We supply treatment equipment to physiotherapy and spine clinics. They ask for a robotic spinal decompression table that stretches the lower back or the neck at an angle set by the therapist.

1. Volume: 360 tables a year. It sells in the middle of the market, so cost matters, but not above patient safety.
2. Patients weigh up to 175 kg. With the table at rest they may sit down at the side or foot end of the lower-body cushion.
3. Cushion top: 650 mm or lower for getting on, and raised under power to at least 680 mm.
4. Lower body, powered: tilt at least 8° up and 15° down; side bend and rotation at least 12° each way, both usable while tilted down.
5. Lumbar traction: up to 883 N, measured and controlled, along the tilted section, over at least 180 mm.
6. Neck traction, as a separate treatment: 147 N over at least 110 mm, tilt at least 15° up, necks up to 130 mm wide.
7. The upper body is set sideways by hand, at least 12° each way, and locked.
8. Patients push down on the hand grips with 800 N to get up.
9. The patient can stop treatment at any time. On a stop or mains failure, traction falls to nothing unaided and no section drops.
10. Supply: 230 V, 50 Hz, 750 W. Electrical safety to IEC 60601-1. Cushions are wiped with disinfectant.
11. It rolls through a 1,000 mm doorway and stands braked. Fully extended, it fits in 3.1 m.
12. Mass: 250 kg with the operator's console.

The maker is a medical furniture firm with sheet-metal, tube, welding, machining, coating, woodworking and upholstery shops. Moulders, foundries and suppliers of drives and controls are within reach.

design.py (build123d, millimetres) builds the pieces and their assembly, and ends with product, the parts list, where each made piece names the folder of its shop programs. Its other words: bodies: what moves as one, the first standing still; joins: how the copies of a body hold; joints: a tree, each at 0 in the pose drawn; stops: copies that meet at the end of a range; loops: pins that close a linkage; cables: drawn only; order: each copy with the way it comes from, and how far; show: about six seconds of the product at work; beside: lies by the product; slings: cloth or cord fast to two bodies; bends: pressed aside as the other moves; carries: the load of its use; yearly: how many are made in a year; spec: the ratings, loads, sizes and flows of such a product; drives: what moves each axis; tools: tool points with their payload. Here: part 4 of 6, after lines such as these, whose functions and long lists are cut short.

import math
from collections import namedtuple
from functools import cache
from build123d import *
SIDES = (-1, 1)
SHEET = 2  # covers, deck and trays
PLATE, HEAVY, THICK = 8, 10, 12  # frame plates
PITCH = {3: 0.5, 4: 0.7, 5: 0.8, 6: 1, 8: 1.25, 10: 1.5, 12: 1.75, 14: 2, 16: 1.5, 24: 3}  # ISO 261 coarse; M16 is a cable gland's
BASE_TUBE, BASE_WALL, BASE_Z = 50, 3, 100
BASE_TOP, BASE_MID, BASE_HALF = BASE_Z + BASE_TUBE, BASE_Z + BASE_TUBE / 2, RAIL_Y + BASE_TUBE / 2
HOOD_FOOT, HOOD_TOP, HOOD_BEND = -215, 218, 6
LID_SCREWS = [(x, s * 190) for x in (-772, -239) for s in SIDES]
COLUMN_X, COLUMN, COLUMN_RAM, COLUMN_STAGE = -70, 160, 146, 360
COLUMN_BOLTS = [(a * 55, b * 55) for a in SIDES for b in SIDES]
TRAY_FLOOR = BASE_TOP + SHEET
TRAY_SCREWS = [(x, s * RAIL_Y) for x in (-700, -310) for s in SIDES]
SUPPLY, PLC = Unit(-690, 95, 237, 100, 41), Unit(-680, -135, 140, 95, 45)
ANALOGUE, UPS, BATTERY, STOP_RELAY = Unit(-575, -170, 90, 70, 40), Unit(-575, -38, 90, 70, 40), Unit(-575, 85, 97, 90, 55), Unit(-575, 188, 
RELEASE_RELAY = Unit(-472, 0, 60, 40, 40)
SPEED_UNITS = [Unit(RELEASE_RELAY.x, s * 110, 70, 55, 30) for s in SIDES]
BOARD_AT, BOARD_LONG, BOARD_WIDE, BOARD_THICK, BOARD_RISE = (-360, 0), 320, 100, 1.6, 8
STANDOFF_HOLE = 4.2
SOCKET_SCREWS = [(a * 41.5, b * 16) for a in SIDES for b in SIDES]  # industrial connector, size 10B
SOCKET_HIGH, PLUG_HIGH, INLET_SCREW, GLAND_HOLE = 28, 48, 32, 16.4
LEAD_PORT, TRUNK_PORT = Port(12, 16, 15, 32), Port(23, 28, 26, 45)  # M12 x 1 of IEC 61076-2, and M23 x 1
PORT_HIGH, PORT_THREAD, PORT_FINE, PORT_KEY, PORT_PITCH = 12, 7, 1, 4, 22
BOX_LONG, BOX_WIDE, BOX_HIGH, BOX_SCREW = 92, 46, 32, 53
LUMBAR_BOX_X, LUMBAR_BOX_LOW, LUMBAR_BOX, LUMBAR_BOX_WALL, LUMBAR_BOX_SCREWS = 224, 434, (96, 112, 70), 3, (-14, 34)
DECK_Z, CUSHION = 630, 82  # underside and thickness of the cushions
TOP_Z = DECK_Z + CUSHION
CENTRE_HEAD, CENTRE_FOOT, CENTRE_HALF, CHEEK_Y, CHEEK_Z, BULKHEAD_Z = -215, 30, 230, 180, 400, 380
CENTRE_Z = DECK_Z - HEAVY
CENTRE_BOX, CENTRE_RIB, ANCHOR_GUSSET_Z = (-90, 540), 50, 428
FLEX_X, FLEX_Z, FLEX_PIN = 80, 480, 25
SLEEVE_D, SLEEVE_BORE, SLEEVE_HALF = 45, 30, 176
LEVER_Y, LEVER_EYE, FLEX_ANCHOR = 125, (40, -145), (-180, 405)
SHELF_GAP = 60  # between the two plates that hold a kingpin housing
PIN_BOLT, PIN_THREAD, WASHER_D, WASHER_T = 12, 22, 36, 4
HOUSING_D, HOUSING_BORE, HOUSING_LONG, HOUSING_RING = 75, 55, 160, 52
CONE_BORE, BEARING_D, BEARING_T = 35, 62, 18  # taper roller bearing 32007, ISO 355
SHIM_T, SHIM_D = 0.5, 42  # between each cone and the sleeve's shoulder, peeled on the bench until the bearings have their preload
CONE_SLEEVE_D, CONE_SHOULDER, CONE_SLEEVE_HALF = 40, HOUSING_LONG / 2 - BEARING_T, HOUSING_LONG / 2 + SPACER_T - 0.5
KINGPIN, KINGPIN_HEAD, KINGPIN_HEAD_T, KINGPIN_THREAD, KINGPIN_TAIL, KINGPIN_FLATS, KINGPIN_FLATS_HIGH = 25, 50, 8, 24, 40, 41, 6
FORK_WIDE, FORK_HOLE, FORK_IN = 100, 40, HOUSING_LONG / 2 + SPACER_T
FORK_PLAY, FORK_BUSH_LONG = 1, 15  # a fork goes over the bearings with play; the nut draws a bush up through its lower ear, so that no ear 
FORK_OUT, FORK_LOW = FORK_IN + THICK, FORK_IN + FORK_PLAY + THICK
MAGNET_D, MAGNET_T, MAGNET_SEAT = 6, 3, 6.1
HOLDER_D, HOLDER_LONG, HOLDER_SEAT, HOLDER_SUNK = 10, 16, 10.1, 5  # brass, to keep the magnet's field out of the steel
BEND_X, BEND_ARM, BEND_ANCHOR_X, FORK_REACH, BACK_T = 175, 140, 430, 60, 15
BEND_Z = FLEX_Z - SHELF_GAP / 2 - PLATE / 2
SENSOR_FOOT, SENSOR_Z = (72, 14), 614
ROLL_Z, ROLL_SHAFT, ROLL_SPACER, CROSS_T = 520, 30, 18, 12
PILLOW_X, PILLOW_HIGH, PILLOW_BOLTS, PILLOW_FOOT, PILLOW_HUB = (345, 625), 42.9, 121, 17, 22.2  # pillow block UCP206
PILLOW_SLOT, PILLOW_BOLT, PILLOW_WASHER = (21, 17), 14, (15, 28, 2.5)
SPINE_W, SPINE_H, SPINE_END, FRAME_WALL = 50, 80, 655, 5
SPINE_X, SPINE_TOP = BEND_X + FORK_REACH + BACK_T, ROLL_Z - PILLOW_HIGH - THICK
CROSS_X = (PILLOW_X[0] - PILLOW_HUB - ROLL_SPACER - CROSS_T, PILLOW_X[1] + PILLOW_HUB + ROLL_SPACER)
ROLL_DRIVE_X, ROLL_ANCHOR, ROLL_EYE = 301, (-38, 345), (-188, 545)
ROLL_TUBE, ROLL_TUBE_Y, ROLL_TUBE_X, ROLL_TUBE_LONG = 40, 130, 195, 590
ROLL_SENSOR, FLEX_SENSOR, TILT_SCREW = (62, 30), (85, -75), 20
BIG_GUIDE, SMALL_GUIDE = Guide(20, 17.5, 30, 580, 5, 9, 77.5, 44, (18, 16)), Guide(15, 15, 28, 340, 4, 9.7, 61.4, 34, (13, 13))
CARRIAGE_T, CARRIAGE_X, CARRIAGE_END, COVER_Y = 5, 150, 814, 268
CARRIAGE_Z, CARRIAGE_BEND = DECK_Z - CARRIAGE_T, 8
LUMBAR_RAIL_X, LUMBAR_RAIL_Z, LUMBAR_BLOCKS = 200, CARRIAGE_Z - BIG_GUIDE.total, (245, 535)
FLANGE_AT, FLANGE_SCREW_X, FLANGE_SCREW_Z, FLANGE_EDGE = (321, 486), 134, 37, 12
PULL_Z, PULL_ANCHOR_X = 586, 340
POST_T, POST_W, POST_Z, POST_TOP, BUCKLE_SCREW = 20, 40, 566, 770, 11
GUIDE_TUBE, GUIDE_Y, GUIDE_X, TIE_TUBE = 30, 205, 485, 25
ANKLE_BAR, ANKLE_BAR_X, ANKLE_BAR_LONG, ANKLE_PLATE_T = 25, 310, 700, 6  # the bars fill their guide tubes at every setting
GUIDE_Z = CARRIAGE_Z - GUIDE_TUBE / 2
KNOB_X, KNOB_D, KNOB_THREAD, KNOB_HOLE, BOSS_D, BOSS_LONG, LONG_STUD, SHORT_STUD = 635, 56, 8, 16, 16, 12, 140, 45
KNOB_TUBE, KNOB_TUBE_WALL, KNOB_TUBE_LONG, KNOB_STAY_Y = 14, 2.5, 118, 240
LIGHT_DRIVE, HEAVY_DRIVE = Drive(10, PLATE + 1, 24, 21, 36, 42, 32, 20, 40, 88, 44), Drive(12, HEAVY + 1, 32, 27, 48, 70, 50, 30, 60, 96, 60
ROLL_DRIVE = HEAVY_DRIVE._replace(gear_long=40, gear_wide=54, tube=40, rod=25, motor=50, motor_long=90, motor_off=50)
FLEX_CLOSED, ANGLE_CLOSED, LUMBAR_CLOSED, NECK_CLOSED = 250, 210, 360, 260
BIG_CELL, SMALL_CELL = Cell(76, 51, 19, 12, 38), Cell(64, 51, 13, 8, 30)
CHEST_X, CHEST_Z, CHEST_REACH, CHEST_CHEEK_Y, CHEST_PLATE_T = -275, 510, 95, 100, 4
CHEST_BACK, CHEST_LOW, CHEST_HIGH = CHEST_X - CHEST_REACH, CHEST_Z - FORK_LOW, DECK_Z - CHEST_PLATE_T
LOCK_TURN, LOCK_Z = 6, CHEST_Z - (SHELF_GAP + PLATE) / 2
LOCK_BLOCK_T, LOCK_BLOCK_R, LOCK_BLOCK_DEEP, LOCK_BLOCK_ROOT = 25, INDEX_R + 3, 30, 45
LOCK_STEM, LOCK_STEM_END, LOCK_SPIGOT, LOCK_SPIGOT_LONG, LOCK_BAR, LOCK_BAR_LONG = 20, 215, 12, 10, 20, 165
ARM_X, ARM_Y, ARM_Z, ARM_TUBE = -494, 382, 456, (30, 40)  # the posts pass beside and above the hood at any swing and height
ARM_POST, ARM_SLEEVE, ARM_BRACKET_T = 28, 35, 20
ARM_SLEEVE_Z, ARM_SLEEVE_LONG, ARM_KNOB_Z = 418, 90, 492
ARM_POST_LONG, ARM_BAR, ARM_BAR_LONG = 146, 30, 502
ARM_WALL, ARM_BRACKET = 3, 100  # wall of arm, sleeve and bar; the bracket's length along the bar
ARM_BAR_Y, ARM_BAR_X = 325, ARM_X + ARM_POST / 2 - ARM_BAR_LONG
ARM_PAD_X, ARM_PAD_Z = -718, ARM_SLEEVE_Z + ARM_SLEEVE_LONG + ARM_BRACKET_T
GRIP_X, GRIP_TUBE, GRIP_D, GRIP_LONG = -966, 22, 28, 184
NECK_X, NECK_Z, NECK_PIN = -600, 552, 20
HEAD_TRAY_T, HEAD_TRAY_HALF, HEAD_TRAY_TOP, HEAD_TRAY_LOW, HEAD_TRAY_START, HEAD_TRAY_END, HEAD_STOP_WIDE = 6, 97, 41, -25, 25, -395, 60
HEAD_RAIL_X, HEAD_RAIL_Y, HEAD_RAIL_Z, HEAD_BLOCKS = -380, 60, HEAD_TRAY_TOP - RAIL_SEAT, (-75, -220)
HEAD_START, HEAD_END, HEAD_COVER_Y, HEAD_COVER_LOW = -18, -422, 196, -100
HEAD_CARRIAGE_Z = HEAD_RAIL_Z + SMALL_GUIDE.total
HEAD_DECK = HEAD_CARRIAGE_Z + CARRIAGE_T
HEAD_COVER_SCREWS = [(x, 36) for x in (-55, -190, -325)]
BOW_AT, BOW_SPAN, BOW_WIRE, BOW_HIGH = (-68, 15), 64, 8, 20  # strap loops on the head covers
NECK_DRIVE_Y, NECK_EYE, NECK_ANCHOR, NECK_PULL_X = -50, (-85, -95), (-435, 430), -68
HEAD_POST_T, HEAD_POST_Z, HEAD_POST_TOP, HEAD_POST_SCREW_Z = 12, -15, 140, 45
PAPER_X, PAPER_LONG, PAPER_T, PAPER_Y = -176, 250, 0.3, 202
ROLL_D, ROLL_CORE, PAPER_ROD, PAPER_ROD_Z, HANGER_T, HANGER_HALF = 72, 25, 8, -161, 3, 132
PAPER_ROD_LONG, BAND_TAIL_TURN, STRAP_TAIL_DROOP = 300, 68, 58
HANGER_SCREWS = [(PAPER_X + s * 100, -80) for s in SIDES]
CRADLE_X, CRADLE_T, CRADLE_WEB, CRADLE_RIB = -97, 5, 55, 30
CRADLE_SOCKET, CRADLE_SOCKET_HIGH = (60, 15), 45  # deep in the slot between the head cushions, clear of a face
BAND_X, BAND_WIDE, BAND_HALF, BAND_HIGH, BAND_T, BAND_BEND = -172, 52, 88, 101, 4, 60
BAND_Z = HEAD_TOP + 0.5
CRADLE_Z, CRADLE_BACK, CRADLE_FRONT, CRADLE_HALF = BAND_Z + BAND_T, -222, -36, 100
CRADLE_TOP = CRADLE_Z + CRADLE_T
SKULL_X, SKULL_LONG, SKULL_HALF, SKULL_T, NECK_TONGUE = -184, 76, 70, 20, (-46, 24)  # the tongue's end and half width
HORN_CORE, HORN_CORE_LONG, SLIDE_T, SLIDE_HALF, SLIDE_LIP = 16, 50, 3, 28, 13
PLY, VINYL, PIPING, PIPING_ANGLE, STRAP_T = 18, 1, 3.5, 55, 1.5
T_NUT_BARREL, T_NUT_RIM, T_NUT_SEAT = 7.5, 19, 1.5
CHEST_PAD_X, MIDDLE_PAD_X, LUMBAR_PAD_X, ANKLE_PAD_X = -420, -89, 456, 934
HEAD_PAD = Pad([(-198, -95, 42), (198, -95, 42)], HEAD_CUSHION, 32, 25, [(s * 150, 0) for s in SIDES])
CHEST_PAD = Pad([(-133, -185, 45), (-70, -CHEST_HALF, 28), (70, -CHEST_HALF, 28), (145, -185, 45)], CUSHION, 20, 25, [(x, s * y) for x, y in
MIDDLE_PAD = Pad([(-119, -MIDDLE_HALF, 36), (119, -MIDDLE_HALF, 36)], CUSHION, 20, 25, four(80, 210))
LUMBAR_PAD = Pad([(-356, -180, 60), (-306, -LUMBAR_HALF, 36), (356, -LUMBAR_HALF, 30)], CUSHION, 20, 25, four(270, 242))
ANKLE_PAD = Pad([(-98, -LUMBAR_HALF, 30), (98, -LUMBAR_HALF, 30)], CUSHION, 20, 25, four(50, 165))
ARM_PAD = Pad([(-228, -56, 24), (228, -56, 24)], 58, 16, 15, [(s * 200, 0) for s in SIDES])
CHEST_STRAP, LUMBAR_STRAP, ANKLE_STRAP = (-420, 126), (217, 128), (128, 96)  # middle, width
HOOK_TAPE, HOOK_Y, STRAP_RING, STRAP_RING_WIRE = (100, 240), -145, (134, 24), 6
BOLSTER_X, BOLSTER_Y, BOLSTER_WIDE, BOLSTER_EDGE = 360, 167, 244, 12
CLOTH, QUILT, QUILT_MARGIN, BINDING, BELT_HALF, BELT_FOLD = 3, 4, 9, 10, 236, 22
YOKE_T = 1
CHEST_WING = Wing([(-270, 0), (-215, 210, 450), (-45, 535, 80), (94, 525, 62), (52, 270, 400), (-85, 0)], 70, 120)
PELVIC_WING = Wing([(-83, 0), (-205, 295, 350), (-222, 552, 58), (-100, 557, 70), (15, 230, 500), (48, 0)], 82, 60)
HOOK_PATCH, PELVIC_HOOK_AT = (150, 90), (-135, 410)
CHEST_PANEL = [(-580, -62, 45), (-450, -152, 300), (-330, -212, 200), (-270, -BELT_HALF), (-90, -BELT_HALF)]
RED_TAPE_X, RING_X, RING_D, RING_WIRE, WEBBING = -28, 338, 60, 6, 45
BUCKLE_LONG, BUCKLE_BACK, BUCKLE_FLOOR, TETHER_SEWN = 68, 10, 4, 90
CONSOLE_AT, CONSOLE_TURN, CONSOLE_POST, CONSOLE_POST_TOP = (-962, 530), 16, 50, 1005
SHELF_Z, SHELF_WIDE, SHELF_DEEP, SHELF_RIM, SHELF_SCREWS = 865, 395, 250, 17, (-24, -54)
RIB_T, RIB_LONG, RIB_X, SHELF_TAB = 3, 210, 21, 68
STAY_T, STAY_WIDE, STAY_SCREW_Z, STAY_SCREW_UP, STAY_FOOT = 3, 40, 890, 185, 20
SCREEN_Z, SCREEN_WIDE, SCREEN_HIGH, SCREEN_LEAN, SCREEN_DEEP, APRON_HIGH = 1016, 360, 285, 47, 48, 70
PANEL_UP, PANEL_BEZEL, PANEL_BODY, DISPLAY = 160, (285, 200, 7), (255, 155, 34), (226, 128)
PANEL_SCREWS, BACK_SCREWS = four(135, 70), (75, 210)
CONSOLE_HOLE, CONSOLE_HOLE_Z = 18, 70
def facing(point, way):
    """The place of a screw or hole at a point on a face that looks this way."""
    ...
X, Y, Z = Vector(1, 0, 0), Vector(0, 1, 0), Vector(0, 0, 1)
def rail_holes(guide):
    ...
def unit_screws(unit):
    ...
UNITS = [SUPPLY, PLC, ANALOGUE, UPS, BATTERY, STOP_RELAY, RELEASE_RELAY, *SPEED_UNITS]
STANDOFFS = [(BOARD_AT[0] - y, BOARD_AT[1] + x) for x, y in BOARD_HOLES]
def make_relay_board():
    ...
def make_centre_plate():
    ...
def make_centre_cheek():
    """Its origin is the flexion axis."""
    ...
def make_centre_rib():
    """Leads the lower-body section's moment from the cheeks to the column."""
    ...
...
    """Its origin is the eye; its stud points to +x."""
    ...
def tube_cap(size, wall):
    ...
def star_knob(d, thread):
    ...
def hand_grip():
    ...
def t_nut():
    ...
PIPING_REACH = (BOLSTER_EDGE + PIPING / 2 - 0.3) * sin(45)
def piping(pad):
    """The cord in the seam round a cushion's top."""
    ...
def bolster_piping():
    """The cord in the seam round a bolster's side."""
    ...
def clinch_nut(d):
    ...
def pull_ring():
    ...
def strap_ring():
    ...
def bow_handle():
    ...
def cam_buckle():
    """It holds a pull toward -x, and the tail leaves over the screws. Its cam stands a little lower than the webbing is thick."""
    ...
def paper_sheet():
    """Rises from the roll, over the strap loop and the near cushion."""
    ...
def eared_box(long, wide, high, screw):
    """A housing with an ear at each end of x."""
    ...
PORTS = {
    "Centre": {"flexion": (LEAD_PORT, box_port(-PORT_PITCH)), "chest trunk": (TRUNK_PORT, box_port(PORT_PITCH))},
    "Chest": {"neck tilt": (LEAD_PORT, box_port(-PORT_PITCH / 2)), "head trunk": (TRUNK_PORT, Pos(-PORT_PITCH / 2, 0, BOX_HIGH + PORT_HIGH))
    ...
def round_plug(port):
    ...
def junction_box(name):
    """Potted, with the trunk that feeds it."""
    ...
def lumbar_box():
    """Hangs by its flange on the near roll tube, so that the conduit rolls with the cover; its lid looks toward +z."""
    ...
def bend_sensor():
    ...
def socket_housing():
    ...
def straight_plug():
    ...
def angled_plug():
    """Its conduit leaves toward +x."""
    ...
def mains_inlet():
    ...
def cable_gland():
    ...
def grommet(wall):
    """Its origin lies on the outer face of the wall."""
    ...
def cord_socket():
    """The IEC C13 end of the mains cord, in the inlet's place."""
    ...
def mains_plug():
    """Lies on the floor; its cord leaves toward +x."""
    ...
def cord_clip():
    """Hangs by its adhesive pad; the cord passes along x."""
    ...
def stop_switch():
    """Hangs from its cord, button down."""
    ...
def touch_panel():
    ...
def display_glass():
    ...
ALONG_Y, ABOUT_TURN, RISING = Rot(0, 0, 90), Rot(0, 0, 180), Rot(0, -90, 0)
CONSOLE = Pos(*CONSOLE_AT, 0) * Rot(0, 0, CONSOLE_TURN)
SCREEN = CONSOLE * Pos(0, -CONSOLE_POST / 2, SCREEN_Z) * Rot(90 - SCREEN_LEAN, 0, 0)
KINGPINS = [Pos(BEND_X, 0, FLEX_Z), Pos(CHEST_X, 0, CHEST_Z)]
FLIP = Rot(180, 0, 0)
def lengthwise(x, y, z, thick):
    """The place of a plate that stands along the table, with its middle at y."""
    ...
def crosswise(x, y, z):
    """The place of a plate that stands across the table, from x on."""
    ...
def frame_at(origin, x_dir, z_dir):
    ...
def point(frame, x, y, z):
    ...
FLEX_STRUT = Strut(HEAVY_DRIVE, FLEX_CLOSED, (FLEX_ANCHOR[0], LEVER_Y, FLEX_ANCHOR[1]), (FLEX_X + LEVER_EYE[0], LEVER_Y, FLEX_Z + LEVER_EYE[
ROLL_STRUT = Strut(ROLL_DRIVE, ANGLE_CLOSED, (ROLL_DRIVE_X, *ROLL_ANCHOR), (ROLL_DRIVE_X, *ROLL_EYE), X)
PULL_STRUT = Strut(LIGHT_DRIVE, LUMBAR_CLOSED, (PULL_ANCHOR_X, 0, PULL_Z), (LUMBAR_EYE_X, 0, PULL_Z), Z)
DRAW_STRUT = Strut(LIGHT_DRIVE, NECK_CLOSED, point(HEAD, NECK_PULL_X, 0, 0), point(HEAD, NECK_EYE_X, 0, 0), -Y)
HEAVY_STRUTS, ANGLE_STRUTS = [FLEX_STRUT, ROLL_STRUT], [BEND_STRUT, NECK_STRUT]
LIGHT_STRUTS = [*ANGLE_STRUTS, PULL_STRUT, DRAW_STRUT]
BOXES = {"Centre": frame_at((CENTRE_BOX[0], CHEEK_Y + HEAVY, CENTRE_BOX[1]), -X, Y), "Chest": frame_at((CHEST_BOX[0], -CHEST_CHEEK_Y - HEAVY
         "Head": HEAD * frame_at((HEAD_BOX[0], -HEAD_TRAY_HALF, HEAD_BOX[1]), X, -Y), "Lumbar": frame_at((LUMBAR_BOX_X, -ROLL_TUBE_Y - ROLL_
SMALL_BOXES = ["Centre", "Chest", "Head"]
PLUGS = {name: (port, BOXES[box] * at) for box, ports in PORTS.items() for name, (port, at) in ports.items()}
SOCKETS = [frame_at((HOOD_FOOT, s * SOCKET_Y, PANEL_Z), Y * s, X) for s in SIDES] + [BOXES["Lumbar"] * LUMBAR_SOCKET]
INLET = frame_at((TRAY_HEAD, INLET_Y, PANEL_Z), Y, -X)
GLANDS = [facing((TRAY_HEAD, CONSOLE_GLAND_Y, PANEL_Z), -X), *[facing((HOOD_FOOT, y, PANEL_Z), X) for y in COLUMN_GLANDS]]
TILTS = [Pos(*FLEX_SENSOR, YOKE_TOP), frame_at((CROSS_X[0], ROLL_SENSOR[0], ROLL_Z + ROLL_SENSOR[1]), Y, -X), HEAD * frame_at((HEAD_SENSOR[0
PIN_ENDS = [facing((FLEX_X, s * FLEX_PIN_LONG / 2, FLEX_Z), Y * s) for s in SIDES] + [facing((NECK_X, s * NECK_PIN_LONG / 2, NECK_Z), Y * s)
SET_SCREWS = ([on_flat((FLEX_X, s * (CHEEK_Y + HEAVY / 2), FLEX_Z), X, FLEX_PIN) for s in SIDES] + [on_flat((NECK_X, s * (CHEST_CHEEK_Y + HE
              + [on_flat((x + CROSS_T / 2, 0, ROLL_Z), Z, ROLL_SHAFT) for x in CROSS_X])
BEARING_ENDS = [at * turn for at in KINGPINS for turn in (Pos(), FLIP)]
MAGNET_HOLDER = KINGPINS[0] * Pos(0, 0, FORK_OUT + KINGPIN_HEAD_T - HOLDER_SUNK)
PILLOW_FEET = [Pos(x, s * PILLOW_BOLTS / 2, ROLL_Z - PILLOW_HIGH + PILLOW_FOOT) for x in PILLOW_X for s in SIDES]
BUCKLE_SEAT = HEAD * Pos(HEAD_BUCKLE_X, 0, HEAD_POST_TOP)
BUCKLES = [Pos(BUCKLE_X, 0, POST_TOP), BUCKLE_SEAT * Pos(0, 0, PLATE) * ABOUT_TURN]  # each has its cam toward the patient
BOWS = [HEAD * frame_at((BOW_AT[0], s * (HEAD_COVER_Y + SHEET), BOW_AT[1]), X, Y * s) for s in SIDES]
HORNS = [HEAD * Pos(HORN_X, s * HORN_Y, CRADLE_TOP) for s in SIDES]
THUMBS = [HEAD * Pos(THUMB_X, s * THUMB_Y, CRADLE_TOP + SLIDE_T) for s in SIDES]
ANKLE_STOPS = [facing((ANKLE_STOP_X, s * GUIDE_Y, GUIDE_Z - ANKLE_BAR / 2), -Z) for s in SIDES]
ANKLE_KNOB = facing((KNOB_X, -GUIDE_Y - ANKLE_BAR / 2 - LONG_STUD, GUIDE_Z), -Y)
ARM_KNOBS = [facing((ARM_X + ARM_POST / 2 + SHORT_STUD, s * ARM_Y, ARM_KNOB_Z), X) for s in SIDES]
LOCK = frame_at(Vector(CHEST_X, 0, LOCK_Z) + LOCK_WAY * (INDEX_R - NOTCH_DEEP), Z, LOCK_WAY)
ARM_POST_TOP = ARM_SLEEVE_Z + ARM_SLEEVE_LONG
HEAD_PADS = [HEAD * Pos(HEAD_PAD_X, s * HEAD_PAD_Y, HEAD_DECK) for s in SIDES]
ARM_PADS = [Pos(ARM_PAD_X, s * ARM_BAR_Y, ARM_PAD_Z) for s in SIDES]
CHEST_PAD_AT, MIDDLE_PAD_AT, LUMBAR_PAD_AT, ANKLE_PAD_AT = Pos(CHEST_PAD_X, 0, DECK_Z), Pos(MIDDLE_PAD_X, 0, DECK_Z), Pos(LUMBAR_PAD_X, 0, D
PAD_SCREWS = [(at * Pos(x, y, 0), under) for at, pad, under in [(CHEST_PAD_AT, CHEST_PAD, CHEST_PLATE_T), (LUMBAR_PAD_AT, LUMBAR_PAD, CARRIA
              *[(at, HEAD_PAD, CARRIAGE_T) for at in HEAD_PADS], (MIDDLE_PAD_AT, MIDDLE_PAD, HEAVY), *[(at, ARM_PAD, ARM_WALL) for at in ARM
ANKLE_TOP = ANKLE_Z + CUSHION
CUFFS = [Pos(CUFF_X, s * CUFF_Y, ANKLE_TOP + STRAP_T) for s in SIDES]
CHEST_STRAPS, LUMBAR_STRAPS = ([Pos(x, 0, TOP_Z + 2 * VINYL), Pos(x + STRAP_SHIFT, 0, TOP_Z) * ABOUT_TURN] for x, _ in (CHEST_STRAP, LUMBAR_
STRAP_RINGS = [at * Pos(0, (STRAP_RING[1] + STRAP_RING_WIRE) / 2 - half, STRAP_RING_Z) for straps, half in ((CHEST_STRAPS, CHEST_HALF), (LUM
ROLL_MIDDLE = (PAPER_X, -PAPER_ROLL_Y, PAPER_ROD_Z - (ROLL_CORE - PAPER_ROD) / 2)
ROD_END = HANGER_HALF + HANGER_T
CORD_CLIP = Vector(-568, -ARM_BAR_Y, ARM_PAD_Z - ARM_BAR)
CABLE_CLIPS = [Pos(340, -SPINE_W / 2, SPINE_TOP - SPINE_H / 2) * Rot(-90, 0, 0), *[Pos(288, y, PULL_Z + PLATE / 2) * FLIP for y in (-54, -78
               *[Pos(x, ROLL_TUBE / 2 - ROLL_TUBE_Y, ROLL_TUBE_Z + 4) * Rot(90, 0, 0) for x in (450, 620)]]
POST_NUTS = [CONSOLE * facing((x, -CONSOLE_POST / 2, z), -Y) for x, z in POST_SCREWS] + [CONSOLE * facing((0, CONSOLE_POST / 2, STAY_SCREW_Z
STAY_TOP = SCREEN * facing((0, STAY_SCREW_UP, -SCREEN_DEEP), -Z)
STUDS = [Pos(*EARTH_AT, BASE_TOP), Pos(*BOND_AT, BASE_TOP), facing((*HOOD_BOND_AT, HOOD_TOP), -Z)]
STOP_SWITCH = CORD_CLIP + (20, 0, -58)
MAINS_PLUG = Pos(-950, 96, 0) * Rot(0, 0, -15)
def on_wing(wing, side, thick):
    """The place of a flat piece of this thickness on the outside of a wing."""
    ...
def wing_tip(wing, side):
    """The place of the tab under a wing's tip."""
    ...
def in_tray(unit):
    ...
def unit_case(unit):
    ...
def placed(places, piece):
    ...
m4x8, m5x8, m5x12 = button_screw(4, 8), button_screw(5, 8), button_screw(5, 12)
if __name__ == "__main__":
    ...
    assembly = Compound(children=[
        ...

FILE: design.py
        *placed([facing((x, y, HOOD_TOP - 2 * SHEET), -Z) for x, y in LID_SCREWS] + [HEAD * facing((x, HANGER_T - HEAD_COVER_Y, z), Y) for x, z in HANGER_SCREWS] + [STAY_TOP * FLIP * Pos(0, 0, SHEET)], clinch_nut(5)),  # Clinch nut
        *placed([facing((x, y, BASE_TOP), -Z) for unit in UNITS for x, y in unit_screws(unit)] + [INLET * Pos(s * INLET_SCREW, 0, -SHEET) * FLIP for s in SIDES] + [at * Pos(x, y, -SHEET) * FLIP for at in SOCKETS[:2] for x, y in SOCKET_SCREWS], clinch_nut(4)),  # Tray nut
        *placed([SCREEN * facing((s * (SCREEN_WIDE / 2 - 2 * SHEET), y, 20 - SCREEN_DEEP), X * -s) for s in SIDES for y in BACK_SCREWS], clinch_nut(4)),  # Screen back nut
        *placed([Pos(x, y, TRAY_FLOOR) for x, y in TRAY_SCREWS], m5x12),  # Tray screw
        in_tray(SUPPLY) * unit_case(SUPPLY),  # Power supply-1
        in_tray(PLC) * unit_case(PLC),  # PLC-1
        in_tray(ANALOGUE) * unit_case(ANALOGUE),  # Analogue module-1
        in_tray(UPS) * unit_case(UPS),  # Backup module-1
        in_tray(BATTERY) * unit_case(BATTERY),  # Backup battery-1
        in_tray(STOP_RELAY) * unit_case(STOP_RELAY),  # Stop relay-1
        in_tray(RELEASE_RELAY) * unit_case(RELEASE_RELAY),  # Release relay-1
        *[in_tray(unit) * unit_case(unit) for unit in SPEED_UNITS],  # Speed controller
        *placed([Pos(x, y, TRAY_FLOOR + 3) for unit in UNITS for x, y in unit_screws(unit)], m4x8),  # Unit screw
        *placed([Pos(x, y, BASE_TOP) for x, y in STANDOFFS], ring(3, STANDOFF_HOLE, BOARD_RISE + SHEET)),  # Standoff
        Pos(*BOARD_AT, TRAY_FLOOR + BOARD_RISE) * ALONG_Y * make_relay_board(),  # Relay board-1
        *placed([Pos(x, y, TRAY_FLOOR + BOARD_RISE + BOARD_THICK) for x, y in STANDOFFS], button_screw(3, 6)),  # Board screw
        *placed(STUDS, rod(5, 0, 16)),  # Earth stud
        *placed([at * Pos(0, 0, SHEET) for at in STUDS], nut(5, 8, 4.7)),  # Earth nut
        INLET * mains_inlet(),  # Mains inlet-1
        *placed([INLET * Pos(s * INLET_SCREW, 0, 3) for s in SIDES], m4x8),  # Inlet screw
        *placed(GLANDS, cable_gland()),  # Cable gland
        *placed([at * Pos(0, 0, -SHEET) * FLIP for at in GLANDS], nut(16, 22, 5)),  # Gland nut
        *placed(SOCKETS, socket_housing()),  # Socket
        *placed([at * Pos(x, y, 4) for at in SOCKETS for x, y in SOCKET_SCREWS], button_screw(4, 10)),  # Socket screw
        *placed([at * Pos(0, 0, SOCKET_HIGH) for at in SOCKETS[:2]], straight_plug()),  # Straight plug
        SOCKETS[2] * Pos(0, 0, SOCKET_HIGH) * angled_plug(),  # Angled plug-1
        INLET * cord_socket(),  # Cord socket-1
        MAINS_PLUG * mains_plug(),  # Mains plug-1
        Pos(COLUMN_X, 0, BASE_Z) * column_case(),  # Column case-1
        Pos(COLUMN_X, 0, CENTRE_Z) * column_ram(),  # Column ram-1
        *placed([facing((COLUMN_X + x, y, BASE_Z - HEAVY), -Z) for x, y in COLUMN_BOLTS], cap_screw(10, 30)),  # Column foot screw
        *placed([Pos(COLUMN_X + x, y, DECK_Z) for x, y in COLUMN_BOLTS], sunk_screw(10, 30)),  # Column top screw

        Pos(COLUMN_X, 0, CENTRE_Z) * make_centre_plate(),  # Centre plate-1
        *placed([lengthwise(FLEX_X, s * (CHEEK_Y + HEAVY / 2), FLEX_Z, HEAVY) for s in SIDES], make_centre_cheek()),  # Centre cheek
        crosswise(CENTRE_HEAD, 0, BULKHEAD_Z) * make_bulkhead(),  # Bulkhead-1
        crosswise(CENTRE_FOOT - PLATE, 0, CENTRE_Z) * make_centre_rib(),  # Centre rib-1
        Pos(CHEST_X, 0, CHEST_Z + SHELF_GAP / 2) * make_kingpin_shelf(),  # Kingpin shelf-1
        Pos(CHEST_X, 0, LOCK_Z - PLATE / 2) * make_index_shelf(),  # Index shelf-1
        lengthwise(FLEX_ANCHOR[0], LEVER_Y, FLEX_ANCHOR[1], HEAVY) * make_flexion_anchor(),  # Flexion anchor-1
        Pos(CENTRE_HEAD + HEAVY, CHEEK_Y, ANCHOR_GUSSET_Z) * make_anchor_gusset(),  # Anchor gusset-1
        frame_at((FLEX_X, -FLEX_PIN_LONG / 2, FLEX_Z), X, Y) * make_flexion_pin(),  # Flexion pin-1
        frame_at((CROSS_X[0], 0, ROLL_Z), Z, X) * make_roll_shaft(),  # Roll shaft-1
        frame_at((NECK_X, -NECK_PIN_LONG / 2, NECK_Z), Z, Y) * make_neck_pin(),  # Neck pin-1
        *placed(SET_SCREWS, set_screw()),  # Set screw
        *placed(PIN_ENDS, make_pin_washer()),  # Pin washer
        *placed([at * Pos(0, 0, WASHER_T) for at in PIN_ENDS], hex_bolt(PIN_BOLT, 20)),  # Pin bolt
        *placed(KINGPINS, make_kingpin_housing()),  # Kingpin housing
        *placed(KINGPINS, make_cone_sleeve()),  # Cone sleeve
        *placed([at * Pos(0, 0, CONE_SHOULDER) for at in BEARING_ENDS], bearing_cup()),  # Bearing cup
        *placed([at * Pos(0, 0, CONE_SHOULDER) for at in BEARING_ENDS], bearing_cone()),  # Bearing cone
        *placed([at * Pos(0, 0, HOUSING_LONG / 2) for at in BEARING_ENDS], make_bearing_shield()),  # Bearing shield
        *placed([at * Pos(0, 0, CONE_SHOULDER) for at in BEARING_ENDS], ring(CONE_BORE + 0.2, SHIM_D, SHIM_T)),  # Kingpin shim
        *placed([at * Pos(0, 0, FORK_OUT) for at in KINGPINS], make_kingpin()),  # Kingpin
        *placed([at * Pos(0, 0, -FORK_IN - FORK_BUSH_LONG / 2) for at in KINGPINS], make_fork_bush()),  # Fork bush
        *placed([at * FLIP * Pos(0, 0, FORK_IN + FORK_BUSH_LONG) for at in KINGPINS], ring(25, 44, 4)),  # Kingpin washer
        *placed([at * FLIP * Pos(0, 0, FORK_IN + FORK_BUSH_LONG + 4) for at in KINGPINS], nut(KINGPIN_THREAD, 36, 21.5, 28.7)),  # Kingpin nut
        MAGNET_HOLDER * make_magnet_holder(),  # Magnet holder-1
        MAGNET_HOLDER * Pos(0, 0, HOLDER_LONG - MAGNET_T) * rod(MAGNET_D, 0, MAGNET_T),  # Sensor magnet-1

        facing((FLEX_X, 0, FLEX_Z), Y) * make_flexion_sleeve(),  # Flexion sleeve-1
        *placed([facing((FLEX_X, s * SLEEVE_HALF, FLEX_Z), Y * s) for s in SIDES], make_flexion_bush()),  # Flexion bush
        Pos(BEND_X, 0, YOKE_TOP - PLATE) * make_upper_yoke_plate(),  # Upper yoke plate-1
        Pos(BEND_X, 0, BEND_Z - PLATE / 2) * make_lower_yoke_plate(),  # Lower yoke plate-1
        lengthwise(FLEX_X, -LEVER_Y, FLEX_Z, HEAVY) * make_yoke_end(),  # Yoke end-1
        lengthwise(FLEX_X, LEVER_Y, FLEX_Z, HEAVY) * make_flexion_lever(),  # Flexion lever-1
        Pos(BEND_X, 0, YOKE_TOP) * make_sensor_bracket(),  # Sensor bracket-1
        *placed([Pos(SENSOR_FOOT[0], s * SENSOR_FOOT[1], YOKE_TOP + SHEET) for s in SIDES], m4x8),  # Bracket screw
        Pos(BEND_X, 0, SENSOR_Z) * bend_sensor(),  # Side bend sensor-1
        *placed([Pos(BEND_X + s * 12, 0, SENSOR_Z + SHEET) for s in SIDES], button_screw(3, 8)),  # Sensor screw
        *placed(TILTS, eared_box(28, 28, 18, TILT_SCREW)),  # Inclinometer
        *placed([at * Pos(s * TILT_SCREW, 0, 3) for at in TILTS for s in SIDES], m4x8),  # Inclinometer screw
        BOXES["Centre"] * junction_box("Centre"),  # Centre junction box-1
        BOXES["Chest"] * junction_box("Chest"),  # Chest junction box-1
        BOXES["Head"] * junction_box("Head"),  # Head junction box-1
        BOXES["Lumbar"] * lumbar_box(),  # Lumbar junction box-1
        *placed([BOXES[name] * Pos(s * BOX_SCREW, 0, 3) for name in SMALL_BOXES for s in SIDES], m4x8),  # Box screw
        *placed([BOXES["Lumbar"] * Pos(x, 0, 4) for x in LUMBAR_BOX_SCREWS], m5x12),  # Lumbar box screw
        *placed([at for port, at in PLUGS.values() if port == LEAD_PORT], round_plug(LEAD_PORT)),  # Lead plug
        *placed([at for port, at in PLUGS.values() if port == TRUNK_PORT], round_plug(TRUNK_PORT)),  # Trunk plug

        *placed([Pos(BEND_X, 0, FLEX_Z + z) for z in (-FORK_LOW, FORK_IN)], make_spine_fork()),  # Spine fork
        crosswise(BEND_X + FORK_REACH, 0, FLEX_Z) * make_spine_back(),  # Spine back-1
        Pos(SPINE_X, 0, SPINE_TOP - SPINE_H / 2) * make_spine_tube(),  # Spine tube-1
        lengthwise(SPINE_X, 0, SPINE_TOP, HEAVY) * make_spine_gusset(),  # Spine gusset-1
        *placed([Pos(x, 0, SPINE_TOP) for x in PILLOW_X], make_pillow_pad()),  # Pillow pad
        Pos(BEND_ANCHOR_X, BEND_ARM, BEND_Z - PLATE / 2) * make_bend_anchor(),  # Bend anchor-1
        crosswise(ROLL_DRIVE_X - HEAVY / 2, *ROLL_ANCHOR) * make_roll_anchor(),  # Roll anchor-1
        *placed([Pos(x, 0, ROLL_Z) for x in PILLOW_X], pillow_housing()),  # Pillow block
        *placed([facing((x + s * PILLOW_HUB, 0, ROLL_Z), X * -s) for x, s in zip(PILLOW_X, SIDES)], ring(ROLL_SHAFT, 44.5, 38.1)),  # Pillow insert
        *placed(PILLOW_FEET, ring(*PILLOW_WASHER)),  # Pillow washer
        *placed([at * Pos(0, 0, PILLOW_WASHER[2]) for at in PILLOW_FEET], hex_bolt(PILLOW_BOLT, 35)),  # Pillow bolt
        *placed([facing((x + s * PILLOW_HUB, 0, ROLL_Z), X * s) for x, s in zip(PILLOW_X, SIDES)], make_roll_spacer()),  # Roll spacer

        Pos(ROLL_TUBE_X, -ROLL_TUBE_Y, ROLL_TUBE_Z) * make_near_roll_tube(),  # Near roll tube-1
        Pos(ROLL_TUBE_X, ROLL_TUBE_Y, ROLL_TUBE_Z) * make_far_roll_tube(),  # Far roll tube-1
        *placed([crosswise(x, 0, ROLL_Z) for x in CROSS_X], make_roll_cross_plate()),  # Roll cross plate
        crosswise(ROLL_DRIVE_X - HEAVY / 2, *ROLL_EYE) * make_roll_ear(),  # Roll ear-1
        Pos(PULL_ANCHOR_X, 0, PULL_Z - PLATE / 2) * make_pull_anchor(),  # Pull anchor-1
        *placed([Pos(LUMBAR_RAIL_X, s * ROLL_TUBE_Y, LUMBAR_RAIL_Z) for s in SIDES], profile_rail(BIG_GUIDE)),  # Lumbar rail
        *placed([Pos(LUMBAR_RAIL_X + x, s * ROLL_TUBE_Y, LUMBAR_RAIL_Z + BIG_GUIDE.seat) for s in SIDES for x in rail_holes(BIG_GUIDE)], cap_screw(5, 16)),  # Lumbar rail screw
        *placed([Pos(x, s * ROLL_TUBE_Y, LUMBAR_RAIL_Z) for x in LUMBAR_BLOCKS for s in SIDES], ball_block(BIG_GUIDE)),  # Lumbar block
        *placed([Pos(x, y, DECK_Z) for x, y in LUMBAR_BLOCK_SCREWS], sunk_screw(5, 10)),  # Lumbar block screw

        FLEX_STRUT.case * actuator_case(HEAVY_DRIVE, FLEX_CLOSED),  # Flexion actuator-1
        FLEX_STRUT.rod * actuator_rod(HEAVY_DRIVE, FLEX_CLOSED),  # Flexion rod-1
        ROLL_STRUT.case * actuator_case(ROLL_DRIVE, ANGLE_CLOSED),  # Rotation actuator-1
        ROLL_STRUT.rod * actuator_rod(ROLL_DRIVE, ANGLE_CLOSED),  # Rotation rod-1
        *placed([strut.case for strut in ANGLE_STRUTS], actuator_case(LIGHT_DRIVE, ANGLE_CLOSED)),  # Angle actuator
        *placed([strut.rod for strut in ANGLE_STRUTS], actuator_rod(LIGHT_DRIVE, ANGLE_CLOSED)),  # Angle rod
        PULL_STRUT.case * actuator_case(LIGHT_DRIVE, LUMBAR_CLOSED),  # Lumbar pull actuator-1
        PULL_STRUT.rod * actuator_rod(LIGHT_DRIVE, LUMBAR_CLOSED),  # Lumbar pull rod-1
        DRAW_STRUT.case * actuator_case(LIGHT_DRIVE, NECK_CLOSED),  # Neck pull actuator-1
        DRAW_STRUT.rod * actuator_rod(LIGHT_DRIVE, NECK_CLOSED),  # Neck pull rod-1
        *placed([at for strut in HEAVY_STRUTS for at in strut.pins], clevis_pin(HEAVY_DRIVE)),  # Large clevis pin
        *placed([at for strut in HEAVY_STRUTS for at in strut.clips], e_clip(*CLIPS[HEAVY_DRIVE.pin])),  # Large clip
        *placed([at for strut in LIGHT_STRUTS for at in strut.pins], clevis_pin(LIGHT_DRIVE)),  # Clevis pin
        *placed([at for strut in LIGHT_STRUTS for at in strut.clips], e_clip(*CLIPS[LIGHT_DRIVE.pin])),  # Clip
        PULL_STRUT.rod * eye_end(BIG_CELL),  # Lumbar cell eye-1
        PULL_STRUT.rod * Pos(BIG_CELL.eye, 0, 0) * load_cell(BIG_CELL),  # Lumbar load cell-1
        facing((CARRIAGE_END + POST_T, 0, PULL_Z), X) * hex_bolt(12, 35),  # Lumbar cell bolt-1
        DRAW_STRUT.rod * eye_end(SMALL_CELL),  # Neck cell eye-1
        DRAW_STRUT.rod * Pos(SMALL_CELL.eye, 0, 0) * load_cell(SMALL_CELL),  # Neck load cell-1
        HEAD * facing((HEAD_END - CARRIAGE_T - HEAD_POST_T, 0, 0), -X) * hex_bolt(8, 30),  # Neck cell bolt-1

        Pos(LUMBAR_PAD_X, 0, CARRIAGE_Z) * make_lumbar_carriage(),  # Lumbar carriage-1
        Pos(GUIDE_X, -GUIDE_Y, GUIDE_Z) * make_near_guide_tube(),  # Near guide tube-1
        Pos(GUIDE_X, GUIDE_Y, GUIDE_Z) * make_far_guide_tube(),  # Far guide tube-1
        Pos(CARRIAGE_END - TIE_TUBE / 2, GUIDE_TUBE / 2 - GUIDE_Y, CARRIAGE_Z - TIE_TUBE / 2) * ALONG_Y * make_carriage_tie(),  # Carriage tie-1
        Pos(CARRIAGE_END + POST_T / 2, 0, PULL_Z) * make_anchor_post(),  # Anchor post-1
        *placed([facing((KNOB_X, -GUIDE_Y - GUIDE_TUBE / 2, GUIDE_Z), -Y)] + [facing((ARM_X + ARM_SLEEVE / 2, s * ARM_Y, ARM_KNOB_Z), X) for s in SIDES], make_knob_boss()),  # Knob boss
        facing((KNOB_X, -GUIDE_Y - GUIDE_TUBE / 2 - BOSS_LONG, GUIDE_Z), -Y) * make_knob_tube(),  # Knob tube-1
        lengthwise(KNOB_X, -KNOB_STAY_Y - PLATE / 2, GUIDE_Z, PLATE) * make_knob_stay(),  # Knob stay-1
        *placed([ANKLE_KNOB, *ARM_KNOBS], star_knob(KNOB_D, KNOB_THREAD)),  # Star knob
        ANKLE_KNOB * rod(KNOB_THREAD, -LONG_STUD, 18),  # Long knob stud-1
        *placed(ARM_KNOBS, rod(KNOB_THREAD, -SHORT_STUD, 18)),  # Short knob stud
        *placed([lengthwise(FLANGE_AT[0], s * (COVER_Y + SHEET / 2), FLANGE_AT[1], SHEET) for s in SIDES], make_lumbar_cover()),  # Lumbar cover
        *placed([facing((x, s * (COVER_Y + SHEET), z), Y * s) for s in SIDES for x, z in LUMBAR_COVER_SCREWS], m5x8),  # Lumbar cover screw
        *placed([Pos(ANKLE_BAR_X, s * GUIDE_Y, GUIDE_Z) for s in SIDES], make_ankle_bar()),  # Ankle bar
        *placed([facing((ANKLE_BAR_X + ANKLE_BAR_LONG, s * GUIDE_Y, GUIDE_Z), X) for s in SIDES], tube_cap(ANKLE_BAR, BASE_WALL)),  # Ankle cap
        *placed(ANKLE_STOPS, cap_screw(5, 12)),  # Ankle stop screw
        ANKLE_PAD_AT * Pos(0, 0, -ANKLE_PLATE_T) * make_ankle_plate(),  # Ankle plate-1
        *placed(BUCKLES, cam_buckle()),  # Cam buckle
        *placed([at * Pos(0, s * BUCKLE_SCREW, BUCKLE_FLOOR) for at in BUCKLES for s in SIDES], sunk_screw(6, 12)),  # Buckle screw

        *placed([Pos(CHEST_X, 0, CHEST_Z + z) for z in (-FORK_LOW, FORK_IN)], make_chest_fork()),  # Chest fork
        crosswise(CHEST_BACK - THICK, 0, CHEST_LOW) * make_chest_back(),  # Chest back-1
        *placed([lengthwise(NECK_X, s * (CHEST_CHEEK_Y + HEAVY / 2), NECK_Z, HEAVY) for s in SIDES], make_chest_cheek()),  # Chest cheek
        Pos(CHEST_PAD_X, 0, CHEST_HIGH) * make_chest_plate(),  # Chest plate-1
        lengthwise(NECK_ANCHOR[0], NECK_DRIVE_Y, NECK_ANCHOR[1], PLATE) * make_neck_anchor(),  # Neck anchor-1
        Pos(CHEST_X, 0, LOCK_Z - LOCK_BLOCK_T / 2) * make_lock_block(),  # Lock block-1
        LOCK * make_lock_screw(),  # Lock screw-1
        LOCK * Pos(0, 0, LOCK_STEM_END + LOCK_BAR / 2) * make_lock_bar(),  # Lock bar-1

        *placed([Pos(ARM_X, s * (CHEST_CHEEK_Y + HEAVY), ARM_Z) * Rot(0, 0, 90 * s) for s in SIDES], make_armrest_arm()),  # Armrest arm
        *placed([Pos(ARM_X, s * ARM_Y, ARM_SLEEVE_Z) * RISING for s in SIDES], make_armrest_sleeve()),  # Armrest sleeve
        *placed([Pos(ARM_X, s * ARM_Y, ARM_POST_TOP - ARM_POST_LONG) * RISING for s in SIDES], make_armrest_post()),  # Armrest post
        *placed([Pos(ARM_X, -ARM_Y, ARM_POST_TOP), Pos(ARM_X, ARM_Y, ARM_PAD_Z) * FLIP], make_armrest_bracket()),  # Armrest bracket
        *placed([Pos(ARM_BAR_X, s * ARM_BAR_Y, ARM_PAD_Z - ARM_BAR / 2) for s in SIDES], make_armrest_bar()),  # Armrest bar
        *placed([facing((x, s * ARM_BAR_Y, ARM_PAD_Z - ARM_BAR / 2), X * end) for s in SIDES for x, end in zip((ARM_BAR_X, ARM_BAR_X + ARM_BAR_LONG), SIDES)], tube_cap(ARM_BAR, ARM_WALL)),  # Armrest cap
        *placed([Pos(GRIP_X, s * ARM_BAR_Y, ARM_PAD_Z) for s in SIDES], make_grip_tube()),  # Grip tube
        *placed([Pos(GRIP_X, s * ARM_BAR_Y, ARM_PAD_Z) for s in SIDES], hand_grip()),  # Hand grip
        *placed([Pos(CORD_CLIP), *CABLE_CLIPS], cord_clip()),  # Cord clip
        Pos(STOP_SWITCH) * stop_switch(),  # Patient stop switch-1

        HEAD * make_head_tray(),  # Head tray-1
        *placed([HEAD * facing((0, s * HEAD_TRAY_HALF, 0), Y * s) for s in SIDES], make_neck_bush()),  # Neck bush
        HEAD * lengthwise(NECK_EYE[0], NECK_DRIVE_Y, NECK_EYE[1], PLATE) * make_neck_lever(),  # Neck lever-1
        HEAD * lengthwise(NECK_PULL_X, 0, 0, PLATE) * make_neck_pull_lug(),  # Neck pull lug-1
        *placed([HEAD * Pos(HEAD_RAIL_X, s * HEAD_RAIL_Y, HEAD_RAIL_Z) for s in SIDES], profile_rail(SMALL_GUIDE)),  # Neck rail
        *placed([HEAD * Pos(x, y, HEAD_RAIL_Z + SMALL_GUIDE.seat) for x, y in HEAD_RAIL_SCREWS], cap_screw(4, 16)),  # Neck rail screw
        *placed([HEAD * Pos(x, s * HEAD_RAIL_Y, HEAD_RAIL_Z) for x in HEAD_BLOCKS for s in SIDES], ball_block(SMALL_GUIDE)),  # Neck block
        *placed([HEAD * Pos(x, y, HEAD_DECK) for x, y in HEAD_BLOCK_SCREWS], sunk_screw(4, 10)),  # Neck block screw
        HEAD * Pos(0, 0, HEAD_CARRIAGE_Z) * make_head_carriage(),  # Head carriage-1
        HEAD * Pos(CRADLE_X, 0, HEAD_DECK) * ALONG_Y * RISING * make_cradle_socket(),  # Cradle socket-1
        HEAD * lengthwise(CRADLE_X - CRADLE_SOCKET[0] / 2, 0, HEAD_DECK, PLATE) * make_carriage_rib(),  # Carriage rib-1
        HEAD * Pos(HEAD_END - CARRIAGE_T - HEAD_POST_T / 2, 0, 0) * make_head_post(),  # Head post-1
        BUCKLE_SEAT * make_buckle_seat(),  # Buckle seat-1
        *placed([HEAD * facing((HEAD_END - CARRIAGE_T - HEAD_POST_T, s * BUCKLE_SCREW, HEAD_POST_SCREW_Z), -X) for s in SIDES], cap_screw(5, 20)),  # Head post screw
        HEAD * lengthwise(0, -HEAD_COVER_Y - SHEET / 2, 0, SHEET) * make_near_head_cover(),  # Near head cover-1
        HEAD * lengthwise(0, HEAD_COVER_Y + SHEET / 2, 0, SHEET) * make_far_head_cover(),  # Far head cover-1
        *placed([HEAD * facing((x, s * (HEAD_COVER_Y + SHEET), z), Y * s) for s in SIDES for x, z in HEAD_COVER_SCREWS], m5x8),  # Head cover screw
        *placed(BOWS, bow_handle()),  # Strap bow
        *placed([at * Pos(s * BOW_SPAN / 2, 0, -SHEET) * FLIP for at in BOWS for s in SIDES], m4x8),  # Bow screw
        HEAD * Pos(PAPER_X, -HEAD_COVER_Y, PAPER_ROD_Z) * make_paper_hanger(),  # Paper hanger-1
        *placed([HEAD * facing((x, -HEAD_COVER_Y - SHEET, z), -Y) for x, z in HANGER_SCREWS], m5x8),  # Hanger screw
        HEAD * facing((PAPER_X + PAPER_ROD_LONG / 2, -PAPER_ROLL_Y, PAPER_ROD_Z), X) * rod(PAPER_ROD, -PAPER_ROD_LONG, 0),  # Paper rod-1
        HEAD * facing((PAPER_X - ROD_END, -PAPER_ROLL_Y, PAPER_ROD_Z), -X) * nut(PAPER_ROD, 13, 6.8, 9),  # Paper rod nut-1
        HEAD * facing((PAPER_X + ROD_END, -PAPER_ROLL_Y, PAPER_ROD_Z), X) * star_knob(40, PAPER_ROD),  # Paper knob-1
        HEAD * Pos(-PAPER_LONG / 2, 0, 0) * facing(ROLL_MIDDLE, X) * ring(ROLL_CORE, ROLL_D, PAPER_LONG),  # Paper roll-1
        HEAD * Pos(PAPER_X, 0, 0) * paper_sheet(),  # Face paper-1
        HEAD * Pos(0, 0, CRADLE_Z) * make_cradle_plate(),  # Cradle plate-1
        HEAD * lengthwise(CRADLE_X, 0, HEAD_DECK, HEAVY) * make_cradle_web(),  # Cradle web-1
        *placed(HORNS, make_horn_slide()),  # Horn slide
        *placed(THUMBS, thumb_screw()),  # Thumb screw
        *placed([at * Pos(0, 0, SLIDE_T) for at in HORNS], make_neck_horn()),  # Neck horn
        *placed([at * Pos(0, 0, SLIDE_T) for at in HORNS], make_horn_core()),  # Horn core
        HEAD * Pos(SKULL_X, 0, CRADLE_TOP) * make_skull_pad(),  # Skull pad-1
        HEAD * Pos(BAND_X, 0, BAND_Z) * make_head_band(),  # Head band-1
        HEAD * Pos(BAND_X, 0, BAND_Z) * make_band_tape(),  # Band tape-1
        HEAD * Pos(BAND_X, 0, BAND_Z + BAND_HIGH) * Rot(0, 0, BAND_TAIL_TURN) * Pos(105, 0, 0) * make_band_tail(),  # Band tail-1

        *placed(HEAD_PADS, make_head_board()),  # Head board
        *placed(HEAD_PADS, make_head_firm_foam()),  # Head firm foam
        *placed(HEAD_PADS, make_head_soft_foam()),  # Head soft foam
        *placed(HEAD_PADS, make_head_vinyl()),  # Head vinyl
        *placed(HEAD_PADS, piping(HEAD_PAD)),  # Head piping
        CHEST_PAD_AT * make_chest_board(),  # Chest board-1
        CHEST_PAD_AT * make_chest_firm_foam(),  # Chest firm foam-1
        CHEST_PAD_AT * make_chest_soft_foam(),  # Chest soft foam-1
        CHEST_PAD_AT * make_chest_vinyl(),  # Chest vinyl-1
        CHEST_PAD_AT * piping(CHEST_PAD),  # Chest piping-1
        MIDDLE_PAD_AT * make_middle_board(),  # Middle board-1
        MIDDLE_PAD_AT * make_middle_firm_foam(),  # Middle firm foam-1
        MIDDLE_PAD_AT * make_middle_soft_foam(),  # Middle soft foam-1
        MIDDLE_PAD_AT * make_middle_vinyl(),  # Middle vinyl-1
        MIDDLE_PAD_AT * piping(MIDDLE_PAD),  # Middle piping-1
        LUMBAR_PAD_AT * make_lumbar_board(),  # Lumbar board-1
        LUMBAR_PAD_AT * make_lumbar_firm_foam(),  # Lumbar firm foam-1
        LUMBAR_PAD_AT * make_lumbar_soft_foam(),  # Lumbar soft foam-1
        LUMBAR_PAD_AT * make_lumbar_vinyl(),  # Lumbar vinyl-1
        LUMBAR_PAD_AT * piping(LUMBAR_PAD),  # Lumbar piping-1
        ANKLE_PAD_AT * make_ankle_board(),  # Ankle board-1
        ANKLE_PAD_AT * make_ankle_firm_foam(),  # Ankle firm foam-1
        ANKLE_PAD_AT * make_ankle_soft_foam(),  # Ankle soft foam-1
        ANKLE_PAD_AT * make_ankle_vinyl(),  # Ankle vinyl-1
        ANKLE_PAD_AT * piping(ANKLE_PAD),  # Ankle piping-1
        *placed(ARM_PADS, make_arm_board()),  # Arm board
        *placed(ARM_PADS, make_arm_firm_foam()),  # Arm firm foam
        *placed(ARM_PADS, make_arm_soft_foam()),  # Arm soft foam
        *placed(ARM_PADS, make_arm_vinyl()),  # Arm vinyl
        *placed(ARM_PADS, piping(ARM_PAD)),  # Arm piping
        *placed([at * Pos(0, 0, PLY - T_NUT_SEAT) for at, _ in PAD_SCREWS], t_nut()),  # T-nut
        *placed([at * FLIP * Pos(0, 0, under) for at, under in PAD_SCREWS if ARM_WALL < under < HEAVY], button_screw(6, 20)),  # Cushion screw
        *placed([at * FLIP * Pos(0, 0, under) for at, under in PAD_SCREWS if under == HEAVY], button_screw(6, 25)),  # Middle cushion screw
        *placed([at * FLIP * Pos(0, 0, under) for at, under in PAD_SCREWS if under == ARM_WALL], button_screw(6, 20)),  # Armrest screw
        *placed([Pos(BOLSTER_X, s * BOLSTER_Y, TOP_Z) for s in SIDES], make_bolster_foam()),  # Bolster foam
        *placed([Pos(BOLSTER_X, s * BOLSTER_Y, TOP_Z) for s in SIDES], make_bolster_vinyl()),  # Bolster vinyl
        *placed([Pos(BOLSTER_X, s * BOLSTER_Y + t * (BOLSTER_WIDE / 2 - BOLSTER_EDGE + PIPING_REACH), TOP_Z) for s in SIDES for t in SIDES], bolster_piping()),  # Bolster piping
        *placed(CHEST_STRAPS, make_chest_strap()),  # Chest strap
        CHEST_STRAPS[0] * make_chest_strap_facing(),  # Chest strap facing-1
        *placed(LUMBAR_STRAPS, make_lumbar_strap()),  # Lumbar strap
        LUMBAR_STRAPS[0] * make_lumbar_strap_facing(),  # Lumbar strap facing-1
        *placed([Pos(0, HOOK_Y, VINYL) * straps[1] for straps in (CHEST_STRAPS, LUMBAR_STRAPS)], make_hook_tape()),  # Hook tape
        *placed(STRAP_RINGS, strap_ring()),  # Strap ring
        *placed([Pos(ANKLE_PAD_X, s * ANKLE_STRAP[0], ANKLE_TOP) * ALONG_Y for s in SIDES], make_ankle_strap()),  # Ankle strap
        *placed(CUFFS, make_ankle_cuff()),  # Ankle cuff
        *placed([at * turn for at in CUFFS for turn in (ABOUT_TURN, Pos())], make_cuff_tape()),  # Cuff tape
        *placed(CUFFS, make_cuff_strap()),  # Cuff strap

        Pos(0, 0, TOP_Z) * make_chest_belt(),  # Chest belt-1
        *placed([on_wing(CHEST_WING, s, QUILT) for s in SIDES], make_chest_quilting()),  # Chest quilting
        Pos(0, 0, BELT_TOP) * make_chest_panel(),  # Chest panel-1
        Pos(0, 0, TAPE_Z) * make_chest_binding(),  # Chest binding-1
        Pos((CHEST_PANEL[0][0] + CHEST_PANEL[-1][0]) / 2, 0, TAPE_Z) * make_spine_tape(),  # Spine tape-1
        Pos() * make_chest_tether(),  # Chest tether-1
        Pos((CHEST_WING.outline[0][0] + CHEST_WING.outline[-1][0]) / 2, BELT_HALF + CHEST_WING.overlap / 2 + 5, BELT_TOP) * make_hook_patch(),  # Hook patch-1
        on_wing(PELVIC_WING, 1, QUILT) * Pos(*PELVIC_HOOK_AT, QUILT) * ALONG_Y * make_hook_patch(),  # Hook patch-2
        Pos(0, 0, TOP_Z) * make_pelvic_belt(),  # Pelvic belt-1
        *placed([on_wing(PELVIC_WING, s, QUILT) for s in SIDES], make_pelvic_quilting()),  # Pelvic quilting
        Pos(0, 0, BELT_TOP) * make_pelvic_panel(),  # Pelvic panel-1
        Pos(0, 0, TAPE_Z) * make_pelvic_binding(),  # Pelvic binding-1
        Pos(RED_TAPE_X, 0, TAPE_Z) * make_marker_tape(),  # Marker tape-1
        *placed([wing_tip(wing, s) for wing in (CHEST_WING, PELVIC_WING) for s in SIDES], make_pull_tab()),  # Pull tab
        Pos(RING_X, 0, BELT_TOP - YOKE_T) * make_pelvic_yoke(),  # Pelvic yoke-1
        Pos(RING_X, 0, RING_Z) * pull_ring(),  # Pull ring-1
        *placed([Pos(RING_X + s * LOOP_SHIFT, 0, RING_Z) for s in SIDES], make_ring_loop()),  # Ring loop
        BUCKLES[0] * Pos(0, 0, BUCKLE_FLOOR) * make_pull_strap(),  # Pull strap-1

        CONSOLE * make_foot_plate(),  # Foot plate-1
        CONSOLE * Pos(0, 0, PLATE) * RISING * make_console_post(),  # Console post-1
        CONSOLE * Pos(0, -CONSOLE_POST / 2, SHELF_Z) * make_console_shelf(),  # Console shelf-1
        *placed([CONSOLE * crosswise(s * RIB_X - RIB_T / 2, -CONSOLE_POST / 2, SHELF_Z) for s in SIDES], make_shelf_rib()),  # Shelf rib
        CONSOLE * make_screen_stay(),  # Screen stay-1
        *placed([at * Pos(0, 0, SHEET) for at in POST_NUTS[:-1]] + [POST_NUTS[-1] * Pos(0, 0, STAY_T)], m5x12),  # Console screw
        STAY_TOP * Pos(0, 0, STAY_T) * m5x8,  # Stay screw-1
        SCREEN * make_screen_housing(),  # Screen housing-1
        SCREEN * make_screen_back(),  # Screen back-1
        *placed([SCREEN * facing((s * SCREEN_WIDE / 2, y, 20 - SCREEN_DEEP), X * s) for s in SIDES for y in BACK_SCREWS], m4x8),  # Screen back screw
        SCREEN * Pos(0, PANEL_UP, SHEET) * touch_panel(),  # Touch panel-1
        SCREEN * Pos(0, PANEL_UP, SHEET + PANEL_BEZEL[2] - 2) * display_glass(),  # Display-1
        *placed([SCREEN * facing((x, PANEL_UP + y, 0), -Z) for x, y in PANEL_SCREWS], m4x8),  # Panel screw
        CONSOLE * facing((0, CONSOLE_POST / 2, CONSOLE_HOLE_Z), Y) * grommet(BASE_WALL),  # Post grommet-1
        SCREEN * facing((0, 45 - SHEET, -SCREEN_DEEP / 2), -Y) * grommet(SHEET),  # Screen grommet-1
    ])

# ---------------------------------------------------------------- product
S235, S355, DC01, C45, STAINLESS, BRONZE = "mild steel S235", "structural steel S355", "steel DC01", "steel C45", "stainless steel 304", "phosphor bronze"
BLACK, TEXTURED, BRIGHT, ZINC = "#1b1c1f paint", "#3a3b3d paint", "stainless steel", "zinc steel"
BROWN, BLACK_SOFT, CHARCOAL, SLATE, GREY = "#563b3a plastic", "#1e1f23 plastic", "#34363d plastic", "#6c737d plastic", "#b9bcc0 plastic"
PADS = {"Head": 2, "Chest": 1, "Middle": 1, "Lumbar": 1, "Ankle": 1, "Arm": 2}


def made(material, finish, *names, **more):
    return {name: {"folder": name.lower().replace(" ", "_"), "material": material, "finish": finish, **more} for name in names}


def standard(size, *names, finish=ZINC):
    return {name: {"bought": size, "finish": finish} for name in names}


def bought(what, finish, material, grams, *threads, **more):
    return {"bought": what, "finish": finish, "material": material, "grams": grams, "threads": list(threads), **more}


def thread(d, start, end, male=False, pitch=None):
    return {"male": male, "d": d, "pitch": pitch or PITCH[d], "from": list(start), "to": list(end)}


def port_threads(box):
    return [thread(port.thread, at.position, point(at, 0, 0, -PORT_THREAD), pitch=PORT_FINE) for port, at in PORTS[box].values()]


def n(name, *numbers):
    return [f"{name}-{k}" for k in numbers or (1,)]


def run(name, last, first=1):
    return n(name, *range(first, last + 1))


def one(*names):
    return [f"{name}-1" for name in names]


def two(*names):
    return [copy for name in names for copy in n(name, 1, 2)]
